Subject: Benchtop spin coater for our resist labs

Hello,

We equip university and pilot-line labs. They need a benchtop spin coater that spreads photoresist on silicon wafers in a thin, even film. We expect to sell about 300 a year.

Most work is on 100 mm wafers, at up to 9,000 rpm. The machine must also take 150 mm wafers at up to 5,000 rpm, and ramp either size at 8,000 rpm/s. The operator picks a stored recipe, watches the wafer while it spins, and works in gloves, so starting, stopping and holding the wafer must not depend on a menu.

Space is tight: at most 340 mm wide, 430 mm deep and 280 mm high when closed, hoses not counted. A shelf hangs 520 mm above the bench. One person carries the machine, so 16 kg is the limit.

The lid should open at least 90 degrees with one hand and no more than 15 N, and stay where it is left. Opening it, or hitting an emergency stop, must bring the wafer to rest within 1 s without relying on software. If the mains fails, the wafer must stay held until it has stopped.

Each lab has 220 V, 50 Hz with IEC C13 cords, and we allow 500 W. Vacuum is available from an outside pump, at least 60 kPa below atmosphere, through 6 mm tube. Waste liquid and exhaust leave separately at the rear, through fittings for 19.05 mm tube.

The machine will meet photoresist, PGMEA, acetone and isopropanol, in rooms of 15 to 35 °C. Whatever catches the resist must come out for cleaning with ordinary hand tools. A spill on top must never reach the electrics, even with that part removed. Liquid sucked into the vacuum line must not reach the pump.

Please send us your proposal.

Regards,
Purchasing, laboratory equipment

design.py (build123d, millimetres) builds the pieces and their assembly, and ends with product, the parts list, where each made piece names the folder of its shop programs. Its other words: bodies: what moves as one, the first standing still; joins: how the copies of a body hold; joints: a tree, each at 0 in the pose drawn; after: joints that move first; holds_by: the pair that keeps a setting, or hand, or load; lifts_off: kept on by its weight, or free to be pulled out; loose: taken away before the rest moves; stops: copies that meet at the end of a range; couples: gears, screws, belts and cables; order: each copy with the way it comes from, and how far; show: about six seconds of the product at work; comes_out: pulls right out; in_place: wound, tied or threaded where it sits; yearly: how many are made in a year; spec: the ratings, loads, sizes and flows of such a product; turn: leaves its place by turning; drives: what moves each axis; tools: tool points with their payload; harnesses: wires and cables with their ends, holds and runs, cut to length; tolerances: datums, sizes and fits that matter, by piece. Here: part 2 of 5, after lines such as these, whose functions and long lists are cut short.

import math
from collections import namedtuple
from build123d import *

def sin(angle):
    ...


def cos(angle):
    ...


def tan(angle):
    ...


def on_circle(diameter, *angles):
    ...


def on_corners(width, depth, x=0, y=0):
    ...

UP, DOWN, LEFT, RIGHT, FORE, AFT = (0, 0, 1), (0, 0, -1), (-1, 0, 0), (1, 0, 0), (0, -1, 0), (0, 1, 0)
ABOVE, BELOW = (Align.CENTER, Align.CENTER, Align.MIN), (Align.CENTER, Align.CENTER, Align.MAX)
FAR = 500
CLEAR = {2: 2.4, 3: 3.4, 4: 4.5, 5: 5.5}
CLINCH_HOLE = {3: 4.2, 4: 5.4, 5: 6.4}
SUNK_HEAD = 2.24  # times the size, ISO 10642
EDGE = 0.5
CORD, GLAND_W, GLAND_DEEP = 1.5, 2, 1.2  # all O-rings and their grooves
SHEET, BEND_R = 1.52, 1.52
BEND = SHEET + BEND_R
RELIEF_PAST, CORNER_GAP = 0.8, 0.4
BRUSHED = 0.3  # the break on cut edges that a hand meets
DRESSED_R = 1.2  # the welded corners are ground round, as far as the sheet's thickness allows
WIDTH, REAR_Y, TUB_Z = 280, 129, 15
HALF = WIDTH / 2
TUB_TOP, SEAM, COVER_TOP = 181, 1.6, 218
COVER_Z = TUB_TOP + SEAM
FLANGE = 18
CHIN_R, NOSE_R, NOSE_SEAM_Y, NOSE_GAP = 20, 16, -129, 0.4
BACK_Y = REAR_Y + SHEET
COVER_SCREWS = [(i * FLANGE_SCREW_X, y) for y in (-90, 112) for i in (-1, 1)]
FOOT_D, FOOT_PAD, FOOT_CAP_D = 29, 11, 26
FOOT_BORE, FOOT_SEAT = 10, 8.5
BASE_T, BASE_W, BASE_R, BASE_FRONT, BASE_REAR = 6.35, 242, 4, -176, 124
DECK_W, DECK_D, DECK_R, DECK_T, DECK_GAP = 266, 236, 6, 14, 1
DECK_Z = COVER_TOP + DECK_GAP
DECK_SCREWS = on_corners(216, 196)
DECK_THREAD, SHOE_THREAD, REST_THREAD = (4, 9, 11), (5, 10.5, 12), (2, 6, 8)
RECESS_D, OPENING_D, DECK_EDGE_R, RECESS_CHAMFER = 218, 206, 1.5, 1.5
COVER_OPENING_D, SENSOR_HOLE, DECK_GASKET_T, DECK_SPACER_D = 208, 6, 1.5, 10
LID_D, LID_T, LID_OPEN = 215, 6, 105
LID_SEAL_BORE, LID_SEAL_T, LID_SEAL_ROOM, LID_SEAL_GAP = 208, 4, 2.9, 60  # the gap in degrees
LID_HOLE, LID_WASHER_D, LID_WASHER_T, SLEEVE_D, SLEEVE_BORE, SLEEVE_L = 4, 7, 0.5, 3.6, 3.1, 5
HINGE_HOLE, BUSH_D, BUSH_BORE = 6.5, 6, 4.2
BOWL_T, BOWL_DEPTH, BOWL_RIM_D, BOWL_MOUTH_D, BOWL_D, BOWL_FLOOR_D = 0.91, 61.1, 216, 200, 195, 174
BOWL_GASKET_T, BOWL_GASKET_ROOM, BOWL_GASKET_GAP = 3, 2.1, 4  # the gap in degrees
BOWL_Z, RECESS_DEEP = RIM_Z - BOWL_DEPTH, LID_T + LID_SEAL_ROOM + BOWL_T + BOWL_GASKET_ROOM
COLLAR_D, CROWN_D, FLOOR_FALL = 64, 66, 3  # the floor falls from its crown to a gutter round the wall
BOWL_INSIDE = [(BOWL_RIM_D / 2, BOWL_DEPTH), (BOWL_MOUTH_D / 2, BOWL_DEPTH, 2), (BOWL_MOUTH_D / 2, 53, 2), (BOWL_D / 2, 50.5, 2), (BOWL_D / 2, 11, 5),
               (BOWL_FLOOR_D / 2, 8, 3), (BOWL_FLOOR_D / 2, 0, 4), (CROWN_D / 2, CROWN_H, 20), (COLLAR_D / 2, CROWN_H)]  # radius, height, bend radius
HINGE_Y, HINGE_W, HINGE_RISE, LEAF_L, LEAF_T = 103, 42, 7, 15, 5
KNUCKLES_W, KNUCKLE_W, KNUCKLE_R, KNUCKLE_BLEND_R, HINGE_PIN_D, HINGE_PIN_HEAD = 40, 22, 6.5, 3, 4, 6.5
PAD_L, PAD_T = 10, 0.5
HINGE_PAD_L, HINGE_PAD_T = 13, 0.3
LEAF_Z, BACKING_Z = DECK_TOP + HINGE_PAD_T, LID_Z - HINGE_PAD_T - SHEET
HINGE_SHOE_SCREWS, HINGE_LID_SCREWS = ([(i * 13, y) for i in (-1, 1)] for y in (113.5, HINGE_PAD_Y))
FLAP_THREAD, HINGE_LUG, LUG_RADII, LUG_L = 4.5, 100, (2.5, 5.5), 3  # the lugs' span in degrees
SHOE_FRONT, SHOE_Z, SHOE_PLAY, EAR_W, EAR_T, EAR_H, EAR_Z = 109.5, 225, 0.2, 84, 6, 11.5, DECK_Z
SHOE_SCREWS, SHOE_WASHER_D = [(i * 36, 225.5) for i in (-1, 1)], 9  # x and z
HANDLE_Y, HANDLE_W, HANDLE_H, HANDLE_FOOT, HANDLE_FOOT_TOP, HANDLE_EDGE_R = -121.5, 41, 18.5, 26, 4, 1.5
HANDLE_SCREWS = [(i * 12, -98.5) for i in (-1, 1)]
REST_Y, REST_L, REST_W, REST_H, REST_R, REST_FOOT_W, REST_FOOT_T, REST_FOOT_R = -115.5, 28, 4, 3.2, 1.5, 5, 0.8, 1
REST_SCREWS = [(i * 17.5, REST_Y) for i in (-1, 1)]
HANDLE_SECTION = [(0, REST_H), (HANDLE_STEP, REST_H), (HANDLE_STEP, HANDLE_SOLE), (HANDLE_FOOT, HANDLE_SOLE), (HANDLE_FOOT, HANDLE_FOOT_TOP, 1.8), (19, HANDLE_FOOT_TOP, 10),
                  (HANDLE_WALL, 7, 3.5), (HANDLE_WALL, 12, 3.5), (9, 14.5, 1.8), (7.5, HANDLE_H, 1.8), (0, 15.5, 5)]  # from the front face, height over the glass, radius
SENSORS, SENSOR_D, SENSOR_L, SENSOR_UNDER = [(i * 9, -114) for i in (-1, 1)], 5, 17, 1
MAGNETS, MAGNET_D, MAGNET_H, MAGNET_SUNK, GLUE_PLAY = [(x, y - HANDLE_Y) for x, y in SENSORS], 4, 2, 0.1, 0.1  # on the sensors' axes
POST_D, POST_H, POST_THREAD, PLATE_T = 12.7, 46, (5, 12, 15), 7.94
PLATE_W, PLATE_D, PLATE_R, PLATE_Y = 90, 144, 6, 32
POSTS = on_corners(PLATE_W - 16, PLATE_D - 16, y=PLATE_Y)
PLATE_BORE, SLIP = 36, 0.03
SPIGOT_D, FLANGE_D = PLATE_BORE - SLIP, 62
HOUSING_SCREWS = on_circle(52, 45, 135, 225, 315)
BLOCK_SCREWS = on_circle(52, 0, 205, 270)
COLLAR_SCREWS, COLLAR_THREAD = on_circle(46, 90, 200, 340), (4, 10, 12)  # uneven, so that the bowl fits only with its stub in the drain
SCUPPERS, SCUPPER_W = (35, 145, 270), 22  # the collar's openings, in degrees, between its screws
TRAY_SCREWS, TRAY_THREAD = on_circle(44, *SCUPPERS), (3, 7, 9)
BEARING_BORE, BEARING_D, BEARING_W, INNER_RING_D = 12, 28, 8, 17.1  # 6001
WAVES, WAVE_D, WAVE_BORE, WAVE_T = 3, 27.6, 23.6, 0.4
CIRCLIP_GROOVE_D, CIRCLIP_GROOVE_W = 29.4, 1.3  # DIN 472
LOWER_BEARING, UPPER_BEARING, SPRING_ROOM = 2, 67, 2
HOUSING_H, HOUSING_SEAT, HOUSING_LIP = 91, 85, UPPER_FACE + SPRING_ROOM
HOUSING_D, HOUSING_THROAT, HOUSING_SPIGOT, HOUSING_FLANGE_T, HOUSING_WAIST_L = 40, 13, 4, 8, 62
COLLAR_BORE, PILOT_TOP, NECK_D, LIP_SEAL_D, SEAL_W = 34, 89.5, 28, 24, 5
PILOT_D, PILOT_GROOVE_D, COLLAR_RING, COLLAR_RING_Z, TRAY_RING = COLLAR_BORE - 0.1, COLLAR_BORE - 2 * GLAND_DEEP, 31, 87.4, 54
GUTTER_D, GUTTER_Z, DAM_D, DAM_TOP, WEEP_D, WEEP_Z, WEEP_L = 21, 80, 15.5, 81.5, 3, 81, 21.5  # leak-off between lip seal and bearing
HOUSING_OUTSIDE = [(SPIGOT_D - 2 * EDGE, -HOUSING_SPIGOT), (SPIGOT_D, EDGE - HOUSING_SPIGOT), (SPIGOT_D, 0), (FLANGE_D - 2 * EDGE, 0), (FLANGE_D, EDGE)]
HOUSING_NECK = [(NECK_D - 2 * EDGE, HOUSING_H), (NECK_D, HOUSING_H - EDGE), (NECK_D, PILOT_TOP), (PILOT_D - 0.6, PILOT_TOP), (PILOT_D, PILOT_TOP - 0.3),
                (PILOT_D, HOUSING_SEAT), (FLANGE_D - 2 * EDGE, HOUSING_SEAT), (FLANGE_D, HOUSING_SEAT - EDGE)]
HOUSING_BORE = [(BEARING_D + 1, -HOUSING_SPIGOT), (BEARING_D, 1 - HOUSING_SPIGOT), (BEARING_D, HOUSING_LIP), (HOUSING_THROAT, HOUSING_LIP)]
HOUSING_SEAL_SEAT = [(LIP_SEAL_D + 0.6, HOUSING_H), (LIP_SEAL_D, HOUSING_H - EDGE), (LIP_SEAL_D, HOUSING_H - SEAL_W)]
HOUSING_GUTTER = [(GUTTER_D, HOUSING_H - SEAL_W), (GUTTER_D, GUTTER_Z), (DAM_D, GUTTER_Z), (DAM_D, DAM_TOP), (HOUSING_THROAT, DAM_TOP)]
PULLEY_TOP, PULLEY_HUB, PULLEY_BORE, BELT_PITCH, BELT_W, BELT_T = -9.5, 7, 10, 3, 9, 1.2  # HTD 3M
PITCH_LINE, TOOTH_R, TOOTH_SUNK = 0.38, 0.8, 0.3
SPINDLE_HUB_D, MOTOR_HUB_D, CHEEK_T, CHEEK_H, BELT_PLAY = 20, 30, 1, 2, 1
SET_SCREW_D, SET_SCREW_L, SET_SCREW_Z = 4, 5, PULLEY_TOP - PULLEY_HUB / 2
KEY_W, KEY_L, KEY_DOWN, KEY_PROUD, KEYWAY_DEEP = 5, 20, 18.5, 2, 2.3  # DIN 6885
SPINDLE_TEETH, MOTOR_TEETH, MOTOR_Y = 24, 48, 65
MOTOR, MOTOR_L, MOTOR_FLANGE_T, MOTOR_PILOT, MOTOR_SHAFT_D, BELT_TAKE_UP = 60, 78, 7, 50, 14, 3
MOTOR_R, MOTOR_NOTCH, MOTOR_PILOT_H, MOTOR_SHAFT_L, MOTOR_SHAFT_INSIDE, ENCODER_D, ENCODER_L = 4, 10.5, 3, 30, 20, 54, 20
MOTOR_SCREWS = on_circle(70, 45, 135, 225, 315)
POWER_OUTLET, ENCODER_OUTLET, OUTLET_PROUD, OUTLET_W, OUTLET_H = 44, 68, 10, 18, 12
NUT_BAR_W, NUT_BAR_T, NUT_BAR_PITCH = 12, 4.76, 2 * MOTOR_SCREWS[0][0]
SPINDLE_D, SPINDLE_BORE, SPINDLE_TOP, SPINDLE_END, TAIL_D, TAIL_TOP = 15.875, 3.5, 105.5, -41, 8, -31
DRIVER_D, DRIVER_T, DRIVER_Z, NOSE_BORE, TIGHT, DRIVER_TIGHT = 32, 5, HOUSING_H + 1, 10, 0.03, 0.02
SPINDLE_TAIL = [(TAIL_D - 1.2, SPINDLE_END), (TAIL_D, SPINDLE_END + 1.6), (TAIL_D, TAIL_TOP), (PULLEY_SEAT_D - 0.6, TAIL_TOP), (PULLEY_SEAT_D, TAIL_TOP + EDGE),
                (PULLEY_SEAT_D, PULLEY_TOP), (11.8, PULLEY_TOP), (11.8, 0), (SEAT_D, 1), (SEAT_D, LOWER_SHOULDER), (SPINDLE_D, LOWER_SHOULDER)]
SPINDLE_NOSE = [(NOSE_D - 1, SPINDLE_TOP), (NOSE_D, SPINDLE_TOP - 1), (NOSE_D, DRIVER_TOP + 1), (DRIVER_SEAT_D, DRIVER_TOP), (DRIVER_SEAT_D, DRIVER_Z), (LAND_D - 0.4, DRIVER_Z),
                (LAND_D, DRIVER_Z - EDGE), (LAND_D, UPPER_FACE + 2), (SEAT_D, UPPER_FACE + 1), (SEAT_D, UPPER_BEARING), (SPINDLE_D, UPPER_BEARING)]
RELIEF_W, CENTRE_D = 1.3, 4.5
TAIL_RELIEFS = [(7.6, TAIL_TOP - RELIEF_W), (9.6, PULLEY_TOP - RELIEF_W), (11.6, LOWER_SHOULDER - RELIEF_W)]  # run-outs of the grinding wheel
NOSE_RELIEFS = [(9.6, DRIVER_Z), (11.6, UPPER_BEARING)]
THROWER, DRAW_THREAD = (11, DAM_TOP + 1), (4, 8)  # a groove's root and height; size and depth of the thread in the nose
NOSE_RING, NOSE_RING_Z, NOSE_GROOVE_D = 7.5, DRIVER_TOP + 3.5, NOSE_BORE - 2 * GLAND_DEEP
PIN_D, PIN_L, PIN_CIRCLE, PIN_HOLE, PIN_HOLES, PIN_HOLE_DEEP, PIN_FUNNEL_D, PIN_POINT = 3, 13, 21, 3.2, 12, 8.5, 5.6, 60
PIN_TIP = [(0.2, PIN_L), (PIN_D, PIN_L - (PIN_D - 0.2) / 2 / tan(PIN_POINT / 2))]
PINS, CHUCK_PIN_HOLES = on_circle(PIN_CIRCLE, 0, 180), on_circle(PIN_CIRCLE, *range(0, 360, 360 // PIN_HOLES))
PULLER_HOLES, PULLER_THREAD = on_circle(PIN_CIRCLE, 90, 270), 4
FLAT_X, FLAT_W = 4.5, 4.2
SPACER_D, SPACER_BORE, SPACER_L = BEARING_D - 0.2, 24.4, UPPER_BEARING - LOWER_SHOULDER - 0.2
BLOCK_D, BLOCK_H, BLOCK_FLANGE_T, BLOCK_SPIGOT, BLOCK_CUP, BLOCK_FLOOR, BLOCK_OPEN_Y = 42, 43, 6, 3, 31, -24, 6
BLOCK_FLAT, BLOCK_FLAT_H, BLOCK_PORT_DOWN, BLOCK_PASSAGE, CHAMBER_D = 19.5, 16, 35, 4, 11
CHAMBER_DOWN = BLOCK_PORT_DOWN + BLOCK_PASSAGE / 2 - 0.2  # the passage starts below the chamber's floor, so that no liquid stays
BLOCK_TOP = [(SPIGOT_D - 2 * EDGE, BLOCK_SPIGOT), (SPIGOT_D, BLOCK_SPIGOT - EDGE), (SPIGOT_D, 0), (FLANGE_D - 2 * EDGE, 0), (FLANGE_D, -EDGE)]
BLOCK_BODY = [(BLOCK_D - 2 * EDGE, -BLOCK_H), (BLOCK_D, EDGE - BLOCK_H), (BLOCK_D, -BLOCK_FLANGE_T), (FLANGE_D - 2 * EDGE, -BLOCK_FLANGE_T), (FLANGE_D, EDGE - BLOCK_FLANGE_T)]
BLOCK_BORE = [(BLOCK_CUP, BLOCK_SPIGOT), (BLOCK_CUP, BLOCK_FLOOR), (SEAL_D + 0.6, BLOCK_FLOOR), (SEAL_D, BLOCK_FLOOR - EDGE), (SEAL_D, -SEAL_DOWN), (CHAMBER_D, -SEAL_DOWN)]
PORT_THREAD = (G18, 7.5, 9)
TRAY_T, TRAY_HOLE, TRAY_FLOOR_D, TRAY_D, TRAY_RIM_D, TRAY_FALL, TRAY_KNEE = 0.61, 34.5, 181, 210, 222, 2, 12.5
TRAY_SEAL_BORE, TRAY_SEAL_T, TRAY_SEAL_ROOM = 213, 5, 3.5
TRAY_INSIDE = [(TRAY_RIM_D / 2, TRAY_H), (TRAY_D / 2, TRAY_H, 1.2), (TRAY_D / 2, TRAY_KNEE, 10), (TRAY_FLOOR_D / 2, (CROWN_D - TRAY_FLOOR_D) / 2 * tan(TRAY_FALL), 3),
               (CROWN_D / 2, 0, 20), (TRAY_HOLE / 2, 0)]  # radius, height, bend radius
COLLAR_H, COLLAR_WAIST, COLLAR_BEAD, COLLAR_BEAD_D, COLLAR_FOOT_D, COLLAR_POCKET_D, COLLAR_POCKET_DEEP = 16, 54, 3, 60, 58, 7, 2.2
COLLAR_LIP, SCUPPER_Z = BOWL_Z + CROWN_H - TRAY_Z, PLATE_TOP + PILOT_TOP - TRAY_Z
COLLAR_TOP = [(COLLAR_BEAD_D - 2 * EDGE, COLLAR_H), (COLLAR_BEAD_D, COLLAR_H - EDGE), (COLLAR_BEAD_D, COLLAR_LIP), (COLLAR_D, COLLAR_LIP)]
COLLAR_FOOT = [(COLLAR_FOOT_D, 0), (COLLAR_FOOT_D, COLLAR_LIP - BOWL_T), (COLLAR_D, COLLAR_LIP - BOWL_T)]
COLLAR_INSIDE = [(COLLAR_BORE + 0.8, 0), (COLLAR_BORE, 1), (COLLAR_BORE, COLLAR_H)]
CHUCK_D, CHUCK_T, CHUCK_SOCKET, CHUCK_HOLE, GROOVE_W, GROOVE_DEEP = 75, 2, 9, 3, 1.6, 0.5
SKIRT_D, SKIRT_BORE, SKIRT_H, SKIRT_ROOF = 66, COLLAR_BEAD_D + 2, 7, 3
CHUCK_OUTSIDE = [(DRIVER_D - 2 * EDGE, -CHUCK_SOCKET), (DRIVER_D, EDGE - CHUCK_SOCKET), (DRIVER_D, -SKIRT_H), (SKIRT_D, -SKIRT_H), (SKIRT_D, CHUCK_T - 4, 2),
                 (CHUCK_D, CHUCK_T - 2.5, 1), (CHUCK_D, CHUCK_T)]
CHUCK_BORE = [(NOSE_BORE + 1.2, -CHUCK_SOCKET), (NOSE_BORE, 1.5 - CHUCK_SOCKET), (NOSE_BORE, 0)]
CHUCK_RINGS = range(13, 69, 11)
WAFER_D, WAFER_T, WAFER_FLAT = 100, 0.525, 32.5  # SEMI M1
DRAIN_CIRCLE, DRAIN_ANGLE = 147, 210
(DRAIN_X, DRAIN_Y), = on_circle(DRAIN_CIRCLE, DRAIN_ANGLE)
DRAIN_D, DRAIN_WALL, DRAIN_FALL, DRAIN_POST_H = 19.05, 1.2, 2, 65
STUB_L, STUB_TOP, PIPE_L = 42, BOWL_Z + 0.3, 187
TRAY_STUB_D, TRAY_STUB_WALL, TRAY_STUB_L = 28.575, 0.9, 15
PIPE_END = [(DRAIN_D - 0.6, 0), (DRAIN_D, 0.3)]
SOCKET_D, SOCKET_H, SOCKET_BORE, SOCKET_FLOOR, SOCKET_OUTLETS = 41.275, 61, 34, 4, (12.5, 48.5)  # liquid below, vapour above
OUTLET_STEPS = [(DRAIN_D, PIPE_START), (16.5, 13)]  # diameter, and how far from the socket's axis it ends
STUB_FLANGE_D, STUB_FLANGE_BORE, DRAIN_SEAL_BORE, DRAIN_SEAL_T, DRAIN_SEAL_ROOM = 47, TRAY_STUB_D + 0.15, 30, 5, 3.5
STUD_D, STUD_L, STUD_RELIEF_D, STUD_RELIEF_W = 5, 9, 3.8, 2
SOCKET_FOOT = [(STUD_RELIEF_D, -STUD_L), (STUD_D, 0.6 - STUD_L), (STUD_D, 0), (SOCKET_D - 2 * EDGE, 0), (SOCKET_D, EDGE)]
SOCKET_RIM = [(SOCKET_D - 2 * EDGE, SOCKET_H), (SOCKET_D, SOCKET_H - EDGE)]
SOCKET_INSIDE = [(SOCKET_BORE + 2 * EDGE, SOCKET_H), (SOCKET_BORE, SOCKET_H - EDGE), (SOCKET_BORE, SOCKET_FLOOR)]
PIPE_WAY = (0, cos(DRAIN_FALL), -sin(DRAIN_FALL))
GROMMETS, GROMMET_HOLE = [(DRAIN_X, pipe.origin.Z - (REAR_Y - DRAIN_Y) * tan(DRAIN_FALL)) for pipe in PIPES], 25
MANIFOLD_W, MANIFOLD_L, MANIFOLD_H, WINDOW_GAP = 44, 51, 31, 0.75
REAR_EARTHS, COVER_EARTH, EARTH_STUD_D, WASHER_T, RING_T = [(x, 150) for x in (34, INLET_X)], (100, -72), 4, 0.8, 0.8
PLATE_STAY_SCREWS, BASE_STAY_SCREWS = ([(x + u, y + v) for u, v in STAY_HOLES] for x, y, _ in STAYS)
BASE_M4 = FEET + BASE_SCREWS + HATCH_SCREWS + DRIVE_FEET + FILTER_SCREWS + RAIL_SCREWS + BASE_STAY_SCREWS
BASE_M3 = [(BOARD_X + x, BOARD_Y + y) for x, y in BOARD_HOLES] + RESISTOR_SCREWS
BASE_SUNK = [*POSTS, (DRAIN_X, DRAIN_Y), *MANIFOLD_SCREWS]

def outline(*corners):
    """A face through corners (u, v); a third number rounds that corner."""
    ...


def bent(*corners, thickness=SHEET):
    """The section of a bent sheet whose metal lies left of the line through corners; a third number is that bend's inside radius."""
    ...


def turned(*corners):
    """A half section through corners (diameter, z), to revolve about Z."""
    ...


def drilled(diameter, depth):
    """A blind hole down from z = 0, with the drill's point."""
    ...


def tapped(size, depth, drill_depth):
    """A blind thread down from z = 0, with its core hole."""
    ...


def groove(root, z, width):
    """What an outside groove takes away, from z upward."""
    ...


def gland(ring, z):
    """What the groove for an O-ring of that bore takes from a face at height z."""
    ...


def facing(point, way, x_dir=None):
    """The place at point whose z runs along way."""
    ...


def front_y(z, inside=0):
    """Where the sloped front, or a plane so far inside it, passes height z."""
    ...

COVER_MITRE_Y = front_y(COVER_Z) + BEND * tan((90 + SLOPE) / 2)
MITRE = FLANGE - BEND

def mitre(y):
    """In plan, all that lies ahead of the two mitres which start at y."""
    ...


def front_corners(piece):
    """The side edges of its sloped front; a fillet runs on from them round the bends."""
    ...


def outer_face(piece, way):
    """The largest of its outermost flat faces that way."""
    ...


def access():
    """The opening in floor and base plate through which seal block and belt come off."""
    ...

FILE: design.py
def folded_cover():
    lip, flat = HALF - FLANGE, HALF - BEND
    with BuildPart() as cover:
        with BuildSketch(Plane.XZ.offset(-BACK_Y)):
            add(bent((lip, COVER_Z), (HALF, COVER_Z), (HALF, COVER_TOP), (0, COVER_TOP)))
        extrude(amount=BACK_Y - COVER_MITRE_Y)
        with BuildSketch(Plane.XY.offset(COVER_Z)):
            add(mitre(COVER_MITRE_Y + CORNER_GAP))
        extrude(amount=BEND, mode=Mode.SUBTRACT)
        with Locations((0, NOSE_SEAM_Y, COVER_Z + BEND)):
            Box(HALF, FAR, FAR, align=(Align.MIN, Align.MAX, Align.MIN), mode=Mode.SUBTRACT)
        # The cheek under the nose
        with BuildSketch(Plane.YZ.offset(HALF - SHEET)):
            low, high = COVER_Z + BEND, COVER_TOP - SHEET
            add(outline((front_y(low, SHEET) + CORNER_GAP, low), (0, low), (0, high), (front_y(high, SHEET), high, NOSE_R - SHEET), (front_y(low + 1, SHEET), low + 1)))
            with Locations((NOSE_SEAM_Y - RELIEF_PAST, COVER_TOP - BEND)):
                Rectangle(FAR, BEND, align=Align.MIN, mode=Mode.SUBTRACT)
        extrude(amount=SHEET)
        # The rear skirt
        # Its corners keep the narrow reliefs of the bends
        with Locations((0, BACK_Y - BEND, COVER_TOP - BEND)):
            Box(HALF, BEND, BEND, align=Align.MIN, mode=Mode.SUBTRACT)
        with BuildSketch(Plane.YZ):
            add(bent((BACK_Y, COVER_Z), (BACK_Y, COVER_TOP), (BACK_Y - FLANGE, COVER_TOP)))
        extrude(amount=flat)
        with Locations((flat, BACK_Y, COVER_Z + BEND)):
            Box(BEND_R - CORNER_GAP, SHEET, COVER_TOP - COVER_Z - 2 * BEND - RELIEF_PAST, align=(Align.MIN, Align.MAX, Align.MIN))
        with Locations((lip - CORNER_GAP, BACK_Y, COVER_Z)):
            Box(FLANGE + CORNER_GAP, SHEET + CORNER_GAP, BEND, align=(Align.MIN, Align.MAX, Align.MIN), mode=Mode.SUBTRACT)
        mirror(about=Plane.YZ)
        with BuildSketch(Plane.XY.offset(COVER_TOP)):
            Circle(COVER_OPENING_D / 2)
            with Locations(*DECK_SCREWS):
                Circle(CLEAR[4] / 2)
            with Locations(*SENSORS):
                Circle(SENSOR_HOLE / 2)
            with Locations(COVER_EARTH):
                Circle(EARTH_STUD_D / 2)
        extrude(amount=-SHEET, mode=Mode.SUBTRACT)
        with Locations(*[(x, y, COVER_Z + SHEET) for x, y in COVER_SCREWS]):
            Hole(CLINCH_HOLE[5] / 2, SHEET)
    return cover.part


def make_cover():
    """The skirts' ends and bend reliefs at the rear and the edge at the cross seam are broken; the cheeks stay square for their welds."""
    with BuildPart() as cover:
        add(folded_cover())
        rear_skirt = outer_face(cover, AFT).edges().sort_by(Axis.Z)[:-1]
        ends = cover.edges().filter_by(Axis.Z).group_by(Axis.Y)[-1].filter_by(lambda edge: edge not in rear_skirt)
        reliefs = cover.edges().filter_by(GeomType.CIRCLE).filter_by(Plane.XZ).filter_by(lambda edge: math.isclose(edge.radius, BEND) and edge.center().Y > 0)
        seam = outer_face(cover, UP).outer_wire().edges().sort_by(Axis.Y)[0]
        chamfer([*rear_skirt, *ends, *reliefs, seam], BRUSHED)
    return cover.part


def make_cover_nose():
    with BuildPart() as nose:
        with BuildSketch(Plane.YZ):
            add(bent((NOSE_SEAM_Y - NOSE_GAP, COVER_TOP), (front_y(COVER_TOP), COVER_TOP, NOSE_R - SHEET), (front_y(COVER_Z), COVER_Z), (COVER_MITRE_Y + MITRE, COVER_Z)))
        extrude(amount=HALF, both=True)
        with BuildSketch(Plane.XY.offset(COVER_Z)):
            Rectangle(FAR, FAR)
            add(mitre(COVER_MITRE_Y), mode=Mode.SUBTRACT)
        extrude(amount=SHEET, mode=Mode.SUBTRACT)
        fillet(front_corners(nose), DRESSED_R)
    return nose.part


def make_base_plate():
    with BuildPart() as base:
        with BuildSketch():
            with Locations((0, BASE_FRONT)):
                RectangleRounded(BASE_W, BASE_REAR - BASE_FRONT, BASE_R, align=(Align.CENTER, Align.MIN))
            add(access(), mode=Mode.SUBTRACT)
        extrude(amount=BASE_T)
        with Locations((0, 0, BASE_T)):
            with Locations(*BASE_M4):
                Hole(2)
            with Locations(*BASE_M3):
                Hole(1.5)
        with Locations(*[facing((x, y, 0), DOWN) for x, y in BASE_SUNK]):
            CounterSinkHole(CLEAR[5] / 2, SUNK_HEAD * 5 / 2, counter_sink_angle=90)
    return base.part


def make_foot():
    with BuildPart() as foot:
        revolve(turned((FOOT_BORE, 0), (FOOT_D - 1, 0, 2.5), (FOOT_D, FOOT_PAD, 1), (FOOT_BORE, FOOT_PAD)), Axis.Z)
    return foot.part


def make_foot_cap():
    """The steel disc to which the rubber is bonded; the screw bears on its boss."""
    with BuildPart() as cap:
        revolve(turned((CLEAR[4], FOOT_SEAT), (FOOT_BORE, FOOT_SEAT), (FOOT_BORE, FOOT_PAD), (FOOT_CAP_D, FOOT_PAD), (FOOT_CAP_D, TUB_Z, 1.5), (CLEAR[4], TUB_Z)), Axis.Z)
    return cap.part


# ---------------------------------------------------------------- Deck, bowl and lid

def make_deck():
    with BuildPart() as deck:
        with BuildSketch():
            RectangleRounded(DECK_W, DECK_D, DECK_R)
        extrude(amount=DECK_T)
        fillet(deck.edges().group_by(Axis.Z)[-1], DECK_EDGE_R)
        with Locations((0, 0, DECK_T)):
            CounterBoreHole(OPENING_D / 2, RECESS_D / 2, RECESS_DEEP)
        chamfer(deck.faces().sort_by(Axis.Z)[-1].inner_wires()[0].edges(), RECESS_CHAMFER)
        # Screws, notch of the hinge's shoe and lid sensors
        with Locations(*[facing((x, y, 0), DOWN) for x, y in DECK_SCREWS]):
            add(tapped(*DECK_THREAD), mode=Mode.SUBTRACT)
        with Locations((0, OPENING_D / 2, SHOE_Z - DECK_Z)):
            Box(HINGE_W + 2 * SHOE_PLAY, DECK_D, DECK_T, align=(Align.CENTER, Align.MIN, Align.MIN), mode=Mode.SUBTRACT)
        with Locations(*[facing((x, DECK_D / 2, z - DECK_Z), AFT) for x, z in SHOE_SCREWS]):
            add(tapped(*SHOE_THREAD), mode=Mode.SUBTRACT)
        with Locations(*[(x, y, DECK_T) for x, y in REST_SCREWS]):
            add(tapped(*REST_THREAD), mode=Mode.SUBTRACT)
        with Locations(*SENSORS):
            Cylinder((SENSOR_D + GLUE_PLAY) / 2, DECK_T - SENSOR_UNDER, align=ABOVE, mode=Mode.SUBTRACT)
    return deck.part


def make_deck_gasket():
    with BuildPart() as gasket:
        with BuildSketch():
            RectangleRounded(DECK_W, DECK_D, DECK_R)
            Circle(COVER_OPENING_D / 2, mode=Mode.SUBTRACT)
            with Locations(*DECK_SCREWS):
                Circle(DECK_SPACER_D / 2, mode=Mode.SUBTRACT)
            with Locations(*SENSORS):
                Circle(SENSOR_D / 2, mode=Mode.SUBTRACT)
        extrude(amount=DECK_GASKET_T)
    return gasket.part


def make_bowl():
    """Spun; z = 0 is where the inside of its floor would meet the wall."""
    with BuildPart() as bowl:
        with BuildSketch(Plane.XZ):
            add(bent(*BOWL_INSIDE, thickness=BOWL_T))
        revolve(axis=Axis.Z)
        with Locations((DRAIN_X, DRAIN_Y)):  # the drain, in the gutter
            Hole(DRAIN_D / 2)
    return bowl.part


def make_ring(outside, bore, height):
    with BuildPart() as ring:
        with BuildSketch():
            Circle(outside / 2)
            Circle(bore / 2, mode=Mode.SUBTRACT)
        extrude(amount=height)
    return ring.part


def make_open_ring(outside, bore, height, angle, gap):
    """A flat ring with a gap of so many degrees about angle."""
    with BuildPart() as ring:
        with BuildSketch():
            Circle(outside / 2)
            Circle(bore / 2, mode=Mode.SUBTRACT)
            add(outline((0, 0), *on_circle(FAR, angle - gap / 2, angle + gap / 2)), mode=Mode.SUBTRACT)
        extrude(amount=height)
    return ring.part


def make_bowl_gasket():
    # Beds the rim. Spills run round outside it to its gap, and there fall into the drip tray
    return make_open_ring(BOWL_RIM_D - 2 * EDGE, OPENING_D, BOWL_GASKET_T, DRAIN_ANGLE, BOWL_GASKET_GAP)


def make_lid_seal():
    # Open at the hinge, where the edge of the glass dips as it swings and the exhaust draws its air
    return make_open_ring(BOWL_RIM_D, LID_SEAL_BORE, LID_SEAL_T, 90, LID_SEAL_GAP)


def make_lid_washer():
    """Its sleeve keeps the screw off the glass."""
    with BuildPart() as washer:
        Cylinder(LID_WASHER_D / 2, LID_WASHER_T, align=ABOVE)
        Cylinder(SLEEVE_D / 2, SLEEVE_L, align=BELOW)
        Hole(SLEEVE_BORE / 2)
    return washer.part


def make_lid():
    with BuildPart() as lid:
        with BuildSketch():
            Circle(LID_D / 2)
            with Locations(*HINGE_LID_SCREWS):
                Circle(HINGE_HOLE / 2, mode=Mode.SUBTRACT)
            with Locations(*HANDLE_SCREWS):
                Circle(LID_HOLE / 2, mode=Mode.SUBTRACT)
        extrude(amount=LID_T)
    return lid.part


def make_handle():
    """The origin lies under the middle of its front face, level with the glass."""
    with BuildPart() as handle:
        with BuildSketch(Plane.YZ):
            add(outline(*HANDLE_SECTION))
        extrude(amount=HANDLE_W / 2, both=True)
        underside = handle.faces().filter_by(lambda face: face.bounding_box().max.Z < REST_H + EDGE)
        fillet(handle.faces().filter_by(Axis.X).edges() - underside.edges(), HANDLE_EDGE_R)
        with Locations(*[(x, y - HANDLE_Y, HANDLE_FOOT_TOP) for x, y in HANDLE_SCREWS]):
            Hole(1.5)
        with Locations(*[(x, y, REST_H) for x, y in MAGNETS]):  # pockets of the magnets
            Cylinder((MAGNET_D + GLUE_PLAY) / 2, MAGNET_H + MAGNET_SUNK, align=ABOVE, mode=Mode.SUBTRACT)
    return handle.part


def make_handle_pad():
    """Lies between the handle's foot and the glass. Drawn in the handle's coordinates."""
    with BuildPart() as pad:
        with BuildSketch():
            with Locations((0, HANDLE_FOOT)):
                RectangleRounded(HANDLE_W - 1, PAD_L, HANDLE_EDGE_R, align=(Align.CENTER, Align.MAX))
            with Locations(*[(x, y - HANDLE_Y) for x, y in HANDLE_SCREWS]):
                Circle(CLEAR[3] / 2, mode=Mode.SUBTRACT)
        extrude(amount=PAD_T)
    return pad.part


def make_handle_rest():
    with BuildPart() as rest:
        with BuildSketch():
            RectangleRounded(HANDLE_W, REST_FOOT_W, REST_FOOT_R)
        extrude(amount=REST_FOOT_T)
        Box(REST_L, REST_W, REST_H, align=ABOVE)
        fillet(rest.edges().filter_by(Axis.X).group_by(Axis.Z)[-1], REST_R)
        with Locations(*[(x, 0, REST_FOOT_T) for x, _ in REST_SCREWS]):
            Hole(CLEAR[2] / 2)
    return rest.part


def make_hinge_pad(thickness=HINGE_PAD_T):
    # A hard film on each side of the glass keeps the metal off it
    with BuildPart() as pad:
        with BuildSketch():
            RectangleRounded(HINGE_W, HINGE_PAD_L, HANDLE_EDGE_R)
            with Locations(*[(x, 0) for x, _ in HINGE_LID_SCREWS]):
                Circle(CLEAR[4] / 2, mode=Mode.SUBTRACT)
        extrude(amount=thickness)
    return pad.part


def make_backing_plate():
    # Clamps the glass against the whole of the hinge's flap
    return make_hinge_pad(SHEET)


def make_hinge_shoe():
    # Carries the hinge in the deck's notch. Two M5 screws clamp its ears on bare metal; with them out, the lid lifts off and frees the bowl
    with BuildPart() as shoe:
        with BuildSketch(Plane.XY.offset(SHOE_Z)), Locations((0, SHOE_FRONT)):
            Rectangle(HINGE_W, DECK_D / 2 - SHOE_FRONT, align=(Align.CENTER, Align.MIN))
        extrude(amount=LEAF_Z - SHOE_Z)
        with BuildSketch(Plane.XY.offset(EAR_Z)), Locations((0, DECK_D / 2)):
            Rectangle(EAR_W, EAR_T, align=(Align.CENTER, Align.MIN))
        extrude(amount=EAR_H)
        with Locations(*[(x, y, LEAF_Z) for x, y in HINGE_SHOE_SCREWS]):
            Hole(1.5, LEAF_Z - SHOE_Z)
        with Locations(*[facing((x, DECK_D / 2 + EAR_T, z), AFT) for x, z in SHOE_SCREWS]):
            Hole(CLEAR[5] / 2, EAR_T)
    return shoe.part


def hinge_sectors(start, angle, length):
    """Parts of a ring about the hinge's axis: the stops inside both outer knuckles."""
    (inner, outer), near, far = LUG_RADII, KNUCKLE_W / 2 - 1, KNUCKLE_W / 2 + length
    sections = [outline((i * near, inner), (i * far, inner), (i * far, outer), (i * near, outer)) for i in (-1, 1)]
    return [Solid.revolve(section, angle, Axis.X).rotate(Axis.X, start) for section in sections]


def make_hinge_leaf(side, knuckles):
    """A leaf toward side (1 or -1) of the axis, with its knuckles as (x, width); a web blends each into the leaf."""
    top = LEAF_T - HINGE_RISE
    web = [(2, 2), (KNUCKLE_R - EDGE, 2), (KNUCKLE_R + 1, top, KNUCKLE_BLEND_R), (KNUCKLE_R + 4, top), (KNUCKLE_R + 4, -HINGE_RISE), (2, -HINGE_RISE)]
    with BuildPart() as barrel:
        for x, width in knuckles:
            with Locations((x, 0)):
                Cylinder(KNUCKLE_R, width, rotation=(0, 90, 0))
        chamfer(barrel.edges().filter_by(GeomType.CIRCLE), EDGE)
    with BuildPart() as leaf:
        with BuildSketch(Plane.XY.offset(-HINGE_RISE)):
            with Locations((0, side * (LEAF_L + EDGE) / 2)):
                RectangleRounded(HINGE_W, LEAF_L - EDGE, 1.2)
        extrude(amount=LEAF_T)
        fillet(leaf.edges().group_by(Axis.Z)[-1], 0.6)
        Cylinder(KNUCKLE_R + 0.3, HINGE_W, rotation=(0, 90, 0), mode=Mode.SUBTRACT)
        for x, width in knuckles:
            with BuildSketch(Plane.YZ.offset(x)):
                add(outline(*((side * y, *rest) for y, *rest in web)))
            extrude(amount=width / 2 - 2 * EDGE, both=True)
        add(barrel.part)
        Cylinder(HINGE_PIN_D / 2 + 0.05, HINGE_W, rotation=(0, 90, 0), mode=Mode.SUBTRACT)
    return leaf.part


def make_hinge_base():
    width = (KNUCKLES_W - KNUCKLE_W) / 2
    with BuildPart() as base:
        add(make_hinge_leaf(1, [(i * (KNUCKLES_W - width) / 2, width) for i in (-1, 1)]))
        add(hinge_sectors(0, LID_OPEN + HINGE_LUG, LUG_L + 0.2), mode=Mode.SUBTRACT)
        with Locations(facing((-KNUCKLES_W / 2, 0, 0), LEFT), facing((KNUCKLES_W / 2, 0, 0), RIGHT)):
            Hole(HINGE_PIN_HEAD / 2 + 0.1, 2)
        with Locations(*[(x, y - HINGE_Y, LEAF_T - HINGE_RISE) for x, y in HINGE_SHOE_SCREWS]):
            CounterSinkHole(CLEAR[3] / 2, SUNK_HEAD * 3 / 2, counter_sink_angle=90)
    return base.part


def make_hinge_flap():
    with BuildPart() as flap:
        add(make_hinge_leaf(-1, [(0, KNUCKLE_W)]))
        add(hinge_sectors(LID_OPEN, HINGE_LUG, LUG_L))
        with Locations(*[(x, y - HINGE_Y, -HINGE_RISE) for x, y in HINGE_LID_SCREWS]):
            Cylinder(2, FLAP_THREAD, align=ABOVE, mode=Mode.SUBTRACT)
    return flap.part


def make_hinge_pin():
    end, head, shank = KNUCKLES_W / 2, HINGE_PIN_HEAD, HINGE_PIN_D
    with BuildPart() as pin:
        revolve(turned((0, -end), (head, -end), (head, 2 - end), (shank, 2 - end), (shank, end - 2), (head, end - 2), (head, end + 0.4, 0.8), (0, end + 0.4)), Axis.Z)
        with BuildSketch(Plane.XY.offset(end + 0.4)):
            RegularPolygon(1.25, 6, major_radius=False)
        extrude(amount=-1.5, mode=Mode.SUBTRACT)
    return pin.part


def make_lid_sensor():
    with BuildPart() as sensor:
        Cylinder(SENSOR_D / 2, SENSOR_L, align=BELOW)
    return sensor.part


# ---------------------------------------------------------------- Spindle and drive

def make_post(height=POST_H):
    with BuildPart() as post:
        Cylinder(POST_D / 2, height, align=ABOVE)
        chamfer(post.edges().filter_by(GeomType.CIRCLE), EDGE)
        with Locations((0, 0, height), facing((0, 0, 0), DOWN)):
            add(tapped(*POST_THREAD), mode=Mode.SUBTRACT)
    return post.part


def make_motor_plate():
    with BuildPart() as plate:
        with BuildSketch():
            with Locations((0, PLATE_Y)):
                RectangleRounded(PLATE_W, PLATE_D, PLATE_R)
            Circle(PLATE_BORE / 2, mode=Mode.SUBTRACT)
            with Locations(*HOUSING_SCREWS, *BLOCK_SCREWS, *PLATE_STAY_SCREWS):
                Circle(2, mode=Mode.SUBTRACT)
            with Locations(*POSTS):
                Circle(CLEAR[5] / 2, mode=Mode.SUBTRACT)
            # The motor slides in its slots to tension the belt
            with Locations((0, MOTOR_Y)):
                SlotCenterToCenter(BELT_TAKE_UP, MOTOR_PILOT + 1, rotation=90, mode=Mode.SUBTRACT)
                with Locations(*MOTOR_SCREWS):
                    SlotCenterToCenter(BELT_TAKE_UP, CLEAR[5], rotation=90, mode=Mode.SUBTRACT)
        extrude(amount=PLATE_T)
    return plate.part


def make_nut_bar():
    """Slides under the plate with two of the motor's screws, so that the belt is tensioned with one key from above."""
    with BuildPart() as bar:
        with BuildSketch():
            SlotCenterToCenter(NUT_BAR_PITCH, NUT_BAR_W)
            with GridLocations(NUT_BAR_PITCH, 0, 2, 1):
                Circle(2.5, mode=Mode.SUBTRACT)
        extrude(amount=NUT_BAR_T)
    return bar.part


def make_spindle_housing():
    """Its neck holds the lip seal above the bowl's floor. What passes a worn seal is caught by a gutter, and leaves by the weep hole."""
    with BuildPart() as housing:
        revolve(turned(*HOUSING_OUTSIDE, *reversed(HOUSING_NECK), *HOUSING_SEAL_SEAT, *HOUSING_GUTTER, *reversed(HOUSING_BORE)), Axis.Z)
        add(gland(TRAY_RING, HOUSING_SEAT), mode=Mode.SUBTRACT)
        add(groove(PILOT_GROOVE_D, COLLAR_RING_Z - GLAND_W / 2, GLAND_W), mode=Mode.SUBTRACT)
        add(groove(HOUSING_D, HOUSING_FLANGE_T, HOUSING_WAIST_L), mode=Mode.SUBTRACT)
        with Locations((0, 0, LOWER_BEARING)):
            Cylinder(CIRCLIP_GROOVE_D / 2, CIRCLIP_GROOVE_W, align=BELOW, mode=Mode.SUBTRACT)
        with Locations(*[(x, y, HOUSING_FLANGE_T) for x, y in HOUSING_SCREWS]):
            Hole(CLEAR[4] / 2, HOUSING_FLANGE_T)
        for screws, size in ((COLLAR_SCREWS, COLLAR_THREAD), (TRAY_SCREWS, TRAY_THREAD)):
            with Locations(*[(x, y, HOUSING_SEAT) for x, y in screws]):
                add(tapped(*size), mode=Mode.SUBTRACT)
        with Locations(facing((-FLANGE_D / 2, 0, WEEP_Z), LEFT)):
            add(drilled(WEEP_D, WEEP_L), mode=Mode.SUBTRACT)
    return housing.part

def make_spindle():
    with BuildPart() as spindle:
        revolve(turned((SPINDLE_BORE, SPINDLE_END), *SPINDLE_TAIL, *reversed(SPINDLE_NOSE), (SPINDLE_BORE, SPINDLE_TOP)), Axis.Z)
        for root, z in [*TAIL_RELIEFS, *NOSE_RELIEFS, THROWER]:
            add(groove(root, z, RELIEF_W), mode=Mode.SUBTRACT)
        add(groove(NOSE_GROOVE_D, NOSE_RING_Z - GLAND_W / 2, GLAND_W), mode=Mode.SUBTRACT)
        with Locations((0, 0, SPINDLE_TOP), facing((0, 0, SPINDLE_END), DOWN)):  # centres for grinding
            CounterSinkHole(SPINDLE_BORE / 2, CENTRE_D / 2, 5, counter_sink_angle=60)
        with Locations((0, 0, SPINDLE_TOP)):  # a screw in this thread draws the driver on, with no load on the bearings
            Hole(DRAW_THREAD[0] / 2, DRAW_THREAD[1])
        for way in (LEFT, RIGHT):
            with Locations(facing((way[0] * FLAT_X, 0, SET_SCREW_Z), way)):  # flats for the set screws
                Box(PULLEY_BORE, FLAT_W, 2, align=ABOVE, mode=Mode.SUBTRACT)
    return spindle.part


def make_driver():
    """Pressed on the spindle's nose. The chuck sits on its ground face, and its rim overhangs the housing's neck and throws drips out through the collar."""
    with BuildPart() as driver:
        Cylinder(DRIVER_D / 2, DRIVER_T, align=ABOVE)
        chamfer(driver.edges().sort_by(Axis.Z)[-1], EDGE)
        Hole(NOSE_BORE / 2)
        with Locations(*PINS):
            Hole((PIN_D - TIGHT) / 2)
        with Locations(*PULLER_HOLES):  # two screws through a bar on the spindle's nose pull it off
            Hole(PULLER_THREAD / 2)
    return driver.part


def make_drive_pin():
    """Its point finds one of the chuck's funnels at any angle, before the O-ring grips."""
    with BuildPart() as pin:
        revolve(turned((0, PIN_L), *PIN_TIP, (PIN_D, 0), (0, 0)), Axis.Z)
    return pin.part


def make_bearing_spacer():
    """Pushes the upper outer ring home at assembly; 0.2 short, so that the wave spring's preload passes through the balls."""
    return make_ring(SPACER_D, SPACER_BORE, SPACER_L)


def make_seal_block():
    """A cup round the pulley, open toward the belt, with the rotary seal and vacuum port in its floor."""
    with BuildPart() as block:
        revolve(turned((0, -BLOCK_H), *BLOCK_BODY, *reversed(BLOCK_TOP), *BLOCK_BORE, (CHAMBER_D, -CHAMBER_DOWN), (0, -CHAMBER_DOWN)), Axis.Z)
        with Locations((0, BLOCK_OPEN_Y, BLOCK_FLOOR)):
            Box(FAR, FAR, FAR, align=(Align.CENTER, Align.MIN, Align.MIN), mode=Mode.SUBTRACT)
        with Locations(*BLOCK_SCREWS):
            Hole(CLEAR[4] / 2, BLOCK_FLANGE_T)
        with Locations((-BLOCK_FLAT, 0, -BLOCK_H)):
            Box(FAR, FAR, BLOCK_FLAT_H, align=(Align.MAX, Align.CENTER, Align.MIN), mode=Mode.SUBTRACT)
        with Locations(facing((-BLOCK_FLAT, 0, -BLOCK_PORT_DOWN), LEFT)):
            add(tapped(*PORT_THREAD), mode=Mode.SUBTRACT)
            add(drilled(BLOCK_PASSAGE, BLOCK_FLAT), mode=Mode.SUBTRACT)
    return block.part


def make_collar():
    """The bowl's hub, welded in by a lip that stands clear of its seat. Three lugs carry the screws and a bead to lift it by; between them it drains into the bowl."""
    with BuildPart() as collar:
        revolve(turned(*COLLAR_TOP, *reversed(COLLAR_FOOT), *COLLAR_INSIDE), Axis.Z)
        add(groove(COLLAR_WAIST, COLLAR_LIP, COLLAR_H - COLLAR_BEAD - COLLAR_LIP), mode=Mode.SUBTRACT)
        with Locations(*[Pos(0, 0, SCUPPER_Z) * Rot(0, 0, angle) for angle in SCUPPERS]):
            Box(COLLAR_D, SCUPPER_W, COLLAR_H, align=(Align.MIN, Align.CENTER, Align.MIN), mode=Mode.SUBTRACT)
        with Locations(*TRAY_SCREWS):  # room for their heads
            Cylinder(COLLAR_POCKET_D / 2, COLLAR_POCKET_DEEP, align=ABOVE, mode=Mode.SUBTRACT)
        with Locations(*[(x, y, COLLAR_H) for x, y in COLLAR_SCREWS]):
            CounterSinkHole(CLEAR[4] / 2, SUNK_HEAD * 4 / 2, counter_sink_angle=90)
    return collar.part


def make_chuck():
    """z = 0 is the floor of its socket; the spindle's nose centres it, and its hub sits on the driver."""
    with BuildPart() as chuck:
        revolve(turned(*CHUCK_OUTSIDE, (CHUCK_HOLE, CHUCK_T), (CHUCK_HOLE, 0), *reversed(CHUCK_BORE)), Axis.Z)
        with BuildSketch(Plane.XY.offset(-SKIRT_H)):  # the collar stands inside the skirt
            Circle(SKIRT_BORE / 2)
            Circle(DRIVER_D / 2, mode=Mode.SUBTRACT)
        extrude(amount=SKIRT_H - SKIRT_ROOF, mode=Mode.SUBTRACT)
        with BuildSketch(Plane.XY.offset(CHUCK_T)):
            for diameter in reversed(CHUCK_RINGS):
                Circle((diameter + GROOVE_W) / 2)
                Circle((diameter - GROOVE_W) / 2, mode=Mode.SUBTRACT)
            for angle in (0, 90):
                SlotCenterToCenter(CHUCK_RINGS[-1] - 0.2, GROOVE_W, rotation=angle)
        extrude(amount=-GROOVE_DEEP, mode=Mode.SUBTRACT)
        with Locations(*[facing((x, y, -CHUCK_SOCKET), DOWN) for x, y in CHUCK_PIN_HOLES]):  # the funnels run into each other
            add(drilled(PIN_HOLE, PIN_HOLE_DEEP), mode=Mode.SUBTRACT)
            Cone(0, PIN_FUNNEL_D / 2, PIN_FUNNEL_D / 2 / tan(PIN_POINT / 2), align=BELOW, mode=Mode.SUBTRACT)
    return chuck.part


def make_wafer():
    with BuildPart() as wafer:
        Cylinder(WAFER_D / 2, WAFER_T, align=ABOVE)
        split(bisect_by=Plane.XZ.offset(math.sqrt(WAFER_D ** 2 - WAFER_FLAT ** 2) / 2), keep=Keep.BOTTOM)
    return wafer.part


def make_wave_spring():
    """Drawn 0.1 into the housing's lip and the bearing's outer ring."""
    rise = (SPRING_ROOM + 0.2 - WAVE_T) / 2
    with BuildPart() as spring:
        for start in (0, 180):
            angles = range(start, start + 181, 10)
            rims = [Edge.make_spline([(r * cos(a), r * sin(a), rise * (1 + cos(WAVES * a)) - 0.1) for a in angles]) for r in (WAVE_BORE / 2, WAVE_D / 2)]
            add(Solid.extrude(Face.make_surface_from_curves(*rims), (0, 0, WAVE_T)))
    return spring.part


def make_circlip():
    with BuildPart() as clip:
        with BuildSketch():
            Circle(CIRCLIP_GROOVE_D / 2)
            with Locations((0, -0.5)):
                Circle(12.3, mode=Mode.SUBTRACT)
            Rectangle(7, BEARING_D, align=(Align.CENTER, Align.MAX), mode=Mode.SUBTRACT)
            with Locations(*on_circle(23.6, 245, 295)):
                Circle(2.1)
                Circle(1, mode=Mode.SUBTRACT)
        extrude(amount=-1.2)
    return clip.part


def make_rotary_seal(shaft, outside):
    with BuildPart() as seal:
        revolve(turned((shaft + 2, 0), (outside + 0.15, 0), (outside + 0.15, SEAL_W), (outside - 3, SEAL_W), (outside - 3, 1.5), (shaft + 3.5, 1.5),
                       (shaft + 1.5, SEAL_W - 0.5), (shaft - 0.3, SEAL_W - 0.5), (shaft - 0.3, 3)), Axis.Z)
    return seal.part


def make_lip_seal():
    """Its flat back lies up, flush with the neck, and carries a wiper lip; the main lip keeps the grease out of the bowl."""
    shaft = BEARING_BORE
    with BuildPart() as seal:
        add(make_rotary_seal(shaft, LIP_SEAL_D))
        revolve(turned((shaft - 0.2, 0), (shaft + 3, 0), (shaft + 3, 1), (shaft - 0.2, 0.4)), Axis.Z)
    return seal.part


def tip_radius(teeth):
    return teeth * BELT_PITCH / math.pi / 2 - PITCH_LINE


def make_pulley(teeth, bore, hub, screws, key=0, cheeks=True):
    tip, width = tip_radius(teeth), BELT_W + 2 * BELT_PLAY
    with BuildPart() as pulley:
        Cylinder(hub / 2, PULLEY_HUB + CHEEK_T, align=BELOW)
        with BuildSketch(Plane.XY.offset(-PULLEY_HUB - CHEEK_T)):
            Circle(tip)
            with PolarLocations(tip - TOOTH_SUNK, teeth):
                Circle(TOOTH_R + 0.15, mode=Mode.SUBTRACT)
        extrude(amount=-width)
        if cheeks:
            with Locations((0, 0, -PULLEY_HUB), (0, 0, -PULLEY_HUB - CHEEK_T - width)):
                Cylinder(tip + CHEEK_H, CHEEK_T, align=BELOW)
        Hole(bore / 2)
        if key:
            Box(bore / 2 + KEYWAY_DEEP, key, FAR, align=(Align.MIN, Align.CENTER, Align.CENTER), mode=Mode.SUBTRACT)
        with Locations(*[facing((0, 0, -PULLEY_HUB / 2), way) for way in screws]):
            Cylinder(SET_SCREW_D / 2, hub, align=ABOVE, mode=Mode.SUBTRACT)
    return pulley.part


def belt_line(outside):
    """The loop that runs so far outside both pulleys' tips, from the front of the small one."""
    a, b = tip_radius(SPINDLE_TEETH) + outside, tip_radius(MOTOR_TEETH) + outside
    lean = math.degrees(math.asin((b - a) / MOTOR_Y))
    with BuildLine():
        first, last = CenterArc((0, 0), a, -90, 90 - lean), CenterArc((0, 0), a, 180 + lean, 90 - lean)
        far = CenterArc((0, MOTOR_Y), b, -lean, 180 + 2 * lean)
        out, back = Line(first @ 1, far @ 0), Line(far @ 1, last @ 0)
    return Wire([line.edge() for line in (first, out, far, back, last)])


def make_belt():
    pitch_line = belt_line(PITCH_LINE)
    teeth = round(pitch_line.length / BELT_PITCH)
    with BuildPart() as belt:
        with BuildSketch():
            add(Face(belt_line(BELT_T), [belt_line(0)]))
            with Locations(*[pitch_line @ (k / teeth) + Vector(UP).cross(pitch_line % (k / teeth)) * (PITCH_LINE + TOOTH_SUNK) for k in range(teeth)]):
                Circle(TOOTH_R)
        extrude(amount=BELT_W, dir=DOWN)
    return belt.part


def make_motor_case():
    with BuildPart() as case:
        with BuildSketch():
            RectangleRounded(MOTOR, MOTOR, MOTOR_R)
            with Locations(*MOTOR_SCREWS):
                Circle(CLEAR[5] / 2, mode=Mode.SUBTRACT)
        extrude(amount=MOTOR_FLANGE_T)
        with BuildSketch(Plane.XY.offset(MOTOR_FLANGE_T)):
            Rectangle(MOTOR, MOTOR)
            with Locations(*on_corners(MOTOR, MOTOR)):
                RectangleRounded(2 * MOTOR_NOTCH, 2 * MOTOR_NOTCH, 5, mode=Mode.SUBTRACT)
        extrude(amount=MOTOR_L - MOTOR_FLANGE_T - ENCODER_L)
        Cylinder(ENCODER_D / 2, MOTOR_L, align=ABOVE)
        chamfer(case.edges().group_by(Axis.Z)[-1], 2)
        Cylinder(MOTOR_PILOT / 2, MOTOR_PILOT_H, align=BELOW)
        with Locations((MOTOR / 2, 0, POWER_OUTLET), (MOTOR / 2, 0, ENCODER_OUTLET)):
            Box(2 * OUTLET_PROUD, OUTLET_W, OUTLET_H)
        Cylinder(MOTOR_SHAFT_D / 2 + 0.05, 2 * MOTOR_SHAFT_INSIDE, mode=Mode.SUBTRACT)
    return case.part


def make_motor_shaft():
    with BuildPart() as shaft:
        with Locations((0, 0, MOTOR_SHAFT_INSIDE)):
            Cylinder(MOTOR_SHAFT_D / 2, MOTOR_SHAFT_INSIDE + MOTOR_SHAFT_L, align=BELOW)
        chamfer(shaft.edges().sort_by(Axis.Z)[0], 0.5)
        with BuildSketch(Plane.YZ):
            with Locations((0, -KEY_DOWN)):
                SlotOverall(KEY_L, KEY_W, rotation=90)
        extrude(amount=MOTOR_SHAFT_D / 2 + KEY_PROUD)
    return shaft.part


# ---------------------------------------------------------------- Drain

def make_drain_stub():
    """It hangs free in the socket, and ends below the exhaust."""
    return make_ring(DRAIN_D, DRAIN_D - 2 * DRAIN_WALL, STUB_L)


def make_drip_tray():
    """A second, fixed bowl that is wider than the deck's opening and shuts it off from the electrics. z = 0 is the top of its crown."""
    with BuildPart() as tray:
        with BuildSketch(Plane.XZ):
            add(bent(*TRAY_INSIDE, thickness=TRAY_T))
        revolve(axis=Axis.Z)
        with Locations((DRAIN_X, DRAIN_Y)):
            Hole(TRAY_STUB_D / 2)
        for screws, size in ((TRAY_SCREWS, 3), (COLLAR_SCREWS, 4)):
            with Locations(*screws):
                Hole(CLEAR[size] / 2)
    return tray.part


def make_tray_seal():
    """Between the tray's rim and the cover; it only keeps vapour out of the housing."""
    return make_ring(TRAY_RIM_D, TRAY_SEAL_BORE, TRAY_SEAL_T)


def make_tray_stub():
    """The tray's drain, round the bowl's stub. Its top is cut to the fall of the tray's floor."""
    with BuildPart() as stub:
        add(make_ring(TRAY_STUB_D, TRAY_STUB_D - 2 * TRAY_STUB_WALL, 2 * TRAY_STUB_L))
        split(bisect_by=Plane((0, 0, TRAY_STUB_L), z_dir=(sin(TRAY_FALL), 0, cos(TRAY_FALL))), keep=Keep.BOTTOM)
    return stub.part


def make_stub_flange():
    return make_ring(STUB_FLANGE_D, STUB_FLANGE_BORE, SHEET)


def make_drain_seal():
    """Lands on the socket's rim, up to 2.5 off centre. No liquid reaches it: it only keeps vapour out of the housing."""
    return make_ring(STUB_FLANGE_D, DRAIN_SEAL_BORE, DRAIN_SEAL_T)


def make_drain_pipe():
    """One for the liquid, one for the exhaust. Its end is square and deburred, and stands 35 free for a 3/4 inch tube fitting."""
    bore = DRAIN_D - 2 * DRAIN_WALL
    with BuildPart() as pipe:
        revolve(turned((bore, 0), *PIPE_END, (DRAIN_D, PIPE_L), (bore, PIPE_L)), Axis.Z)
    return pipe.part


def make_drain_post():
    return make_post(DRAIN_POST_H)


def make_drain_socket():
    """Parts what comes down the bowl's stub: liquid leaves level with its floor, vapour by the upper pipe."""
    with BuildPart() as socket:
        revolve(turned((0, -STUD_L), *SOCKET_FOOT, *reversed(SOCKET_RIM), *SOCKET_INSIDE, (0, SOCKET_FLOOR)), Axis.Z)
        add(groove(STUD_RELIEF_D, -STUD_RELIEF_W, STUD_RELIEF_W), mode=Mode.SUBTRACT)
        for diameter, start in OUTLET_STEPS:
            with Locations(*[facing((0, 0, z), PIPE_WAY) * Pos(0, 0, start) for z in SOCKET_OUTLETS]):
                Cylinder(diameter / 2, SOCKET_D, align=ABOVE, mode=Mode.SUBTRACT)
    return socket.part


def make_grommet():
    with BuildPart() as grommet:
        revolve(turned((DRAIN_D, 2), (GROMMET_HOLE + 4, 2, 1), (GROMMET_HOLE + 4, 0), (GROMMET_HOLE, 0), (GROMMET_HOLE, -SHEET), (GROMMET_HOLE + 4, -SHEET),
                       (GROMMET_HOLE + 4, -SHEET - 2, 1), (DRAIN_D, -SHEET - 2)), Axis.Z)
    return grommet.part


# ---------------------------------------------------------------- Vacuum

def manifold_plan():
    with BuildSketch(mode=Mode.PRIVATE) as plan:
        Circle(MANIFOLD_W / 2)
        Rectangle(MANIFOLD_W, MANIFOLD_L, align=(Align.CENTER, Align.MAX))
    return plan.face()
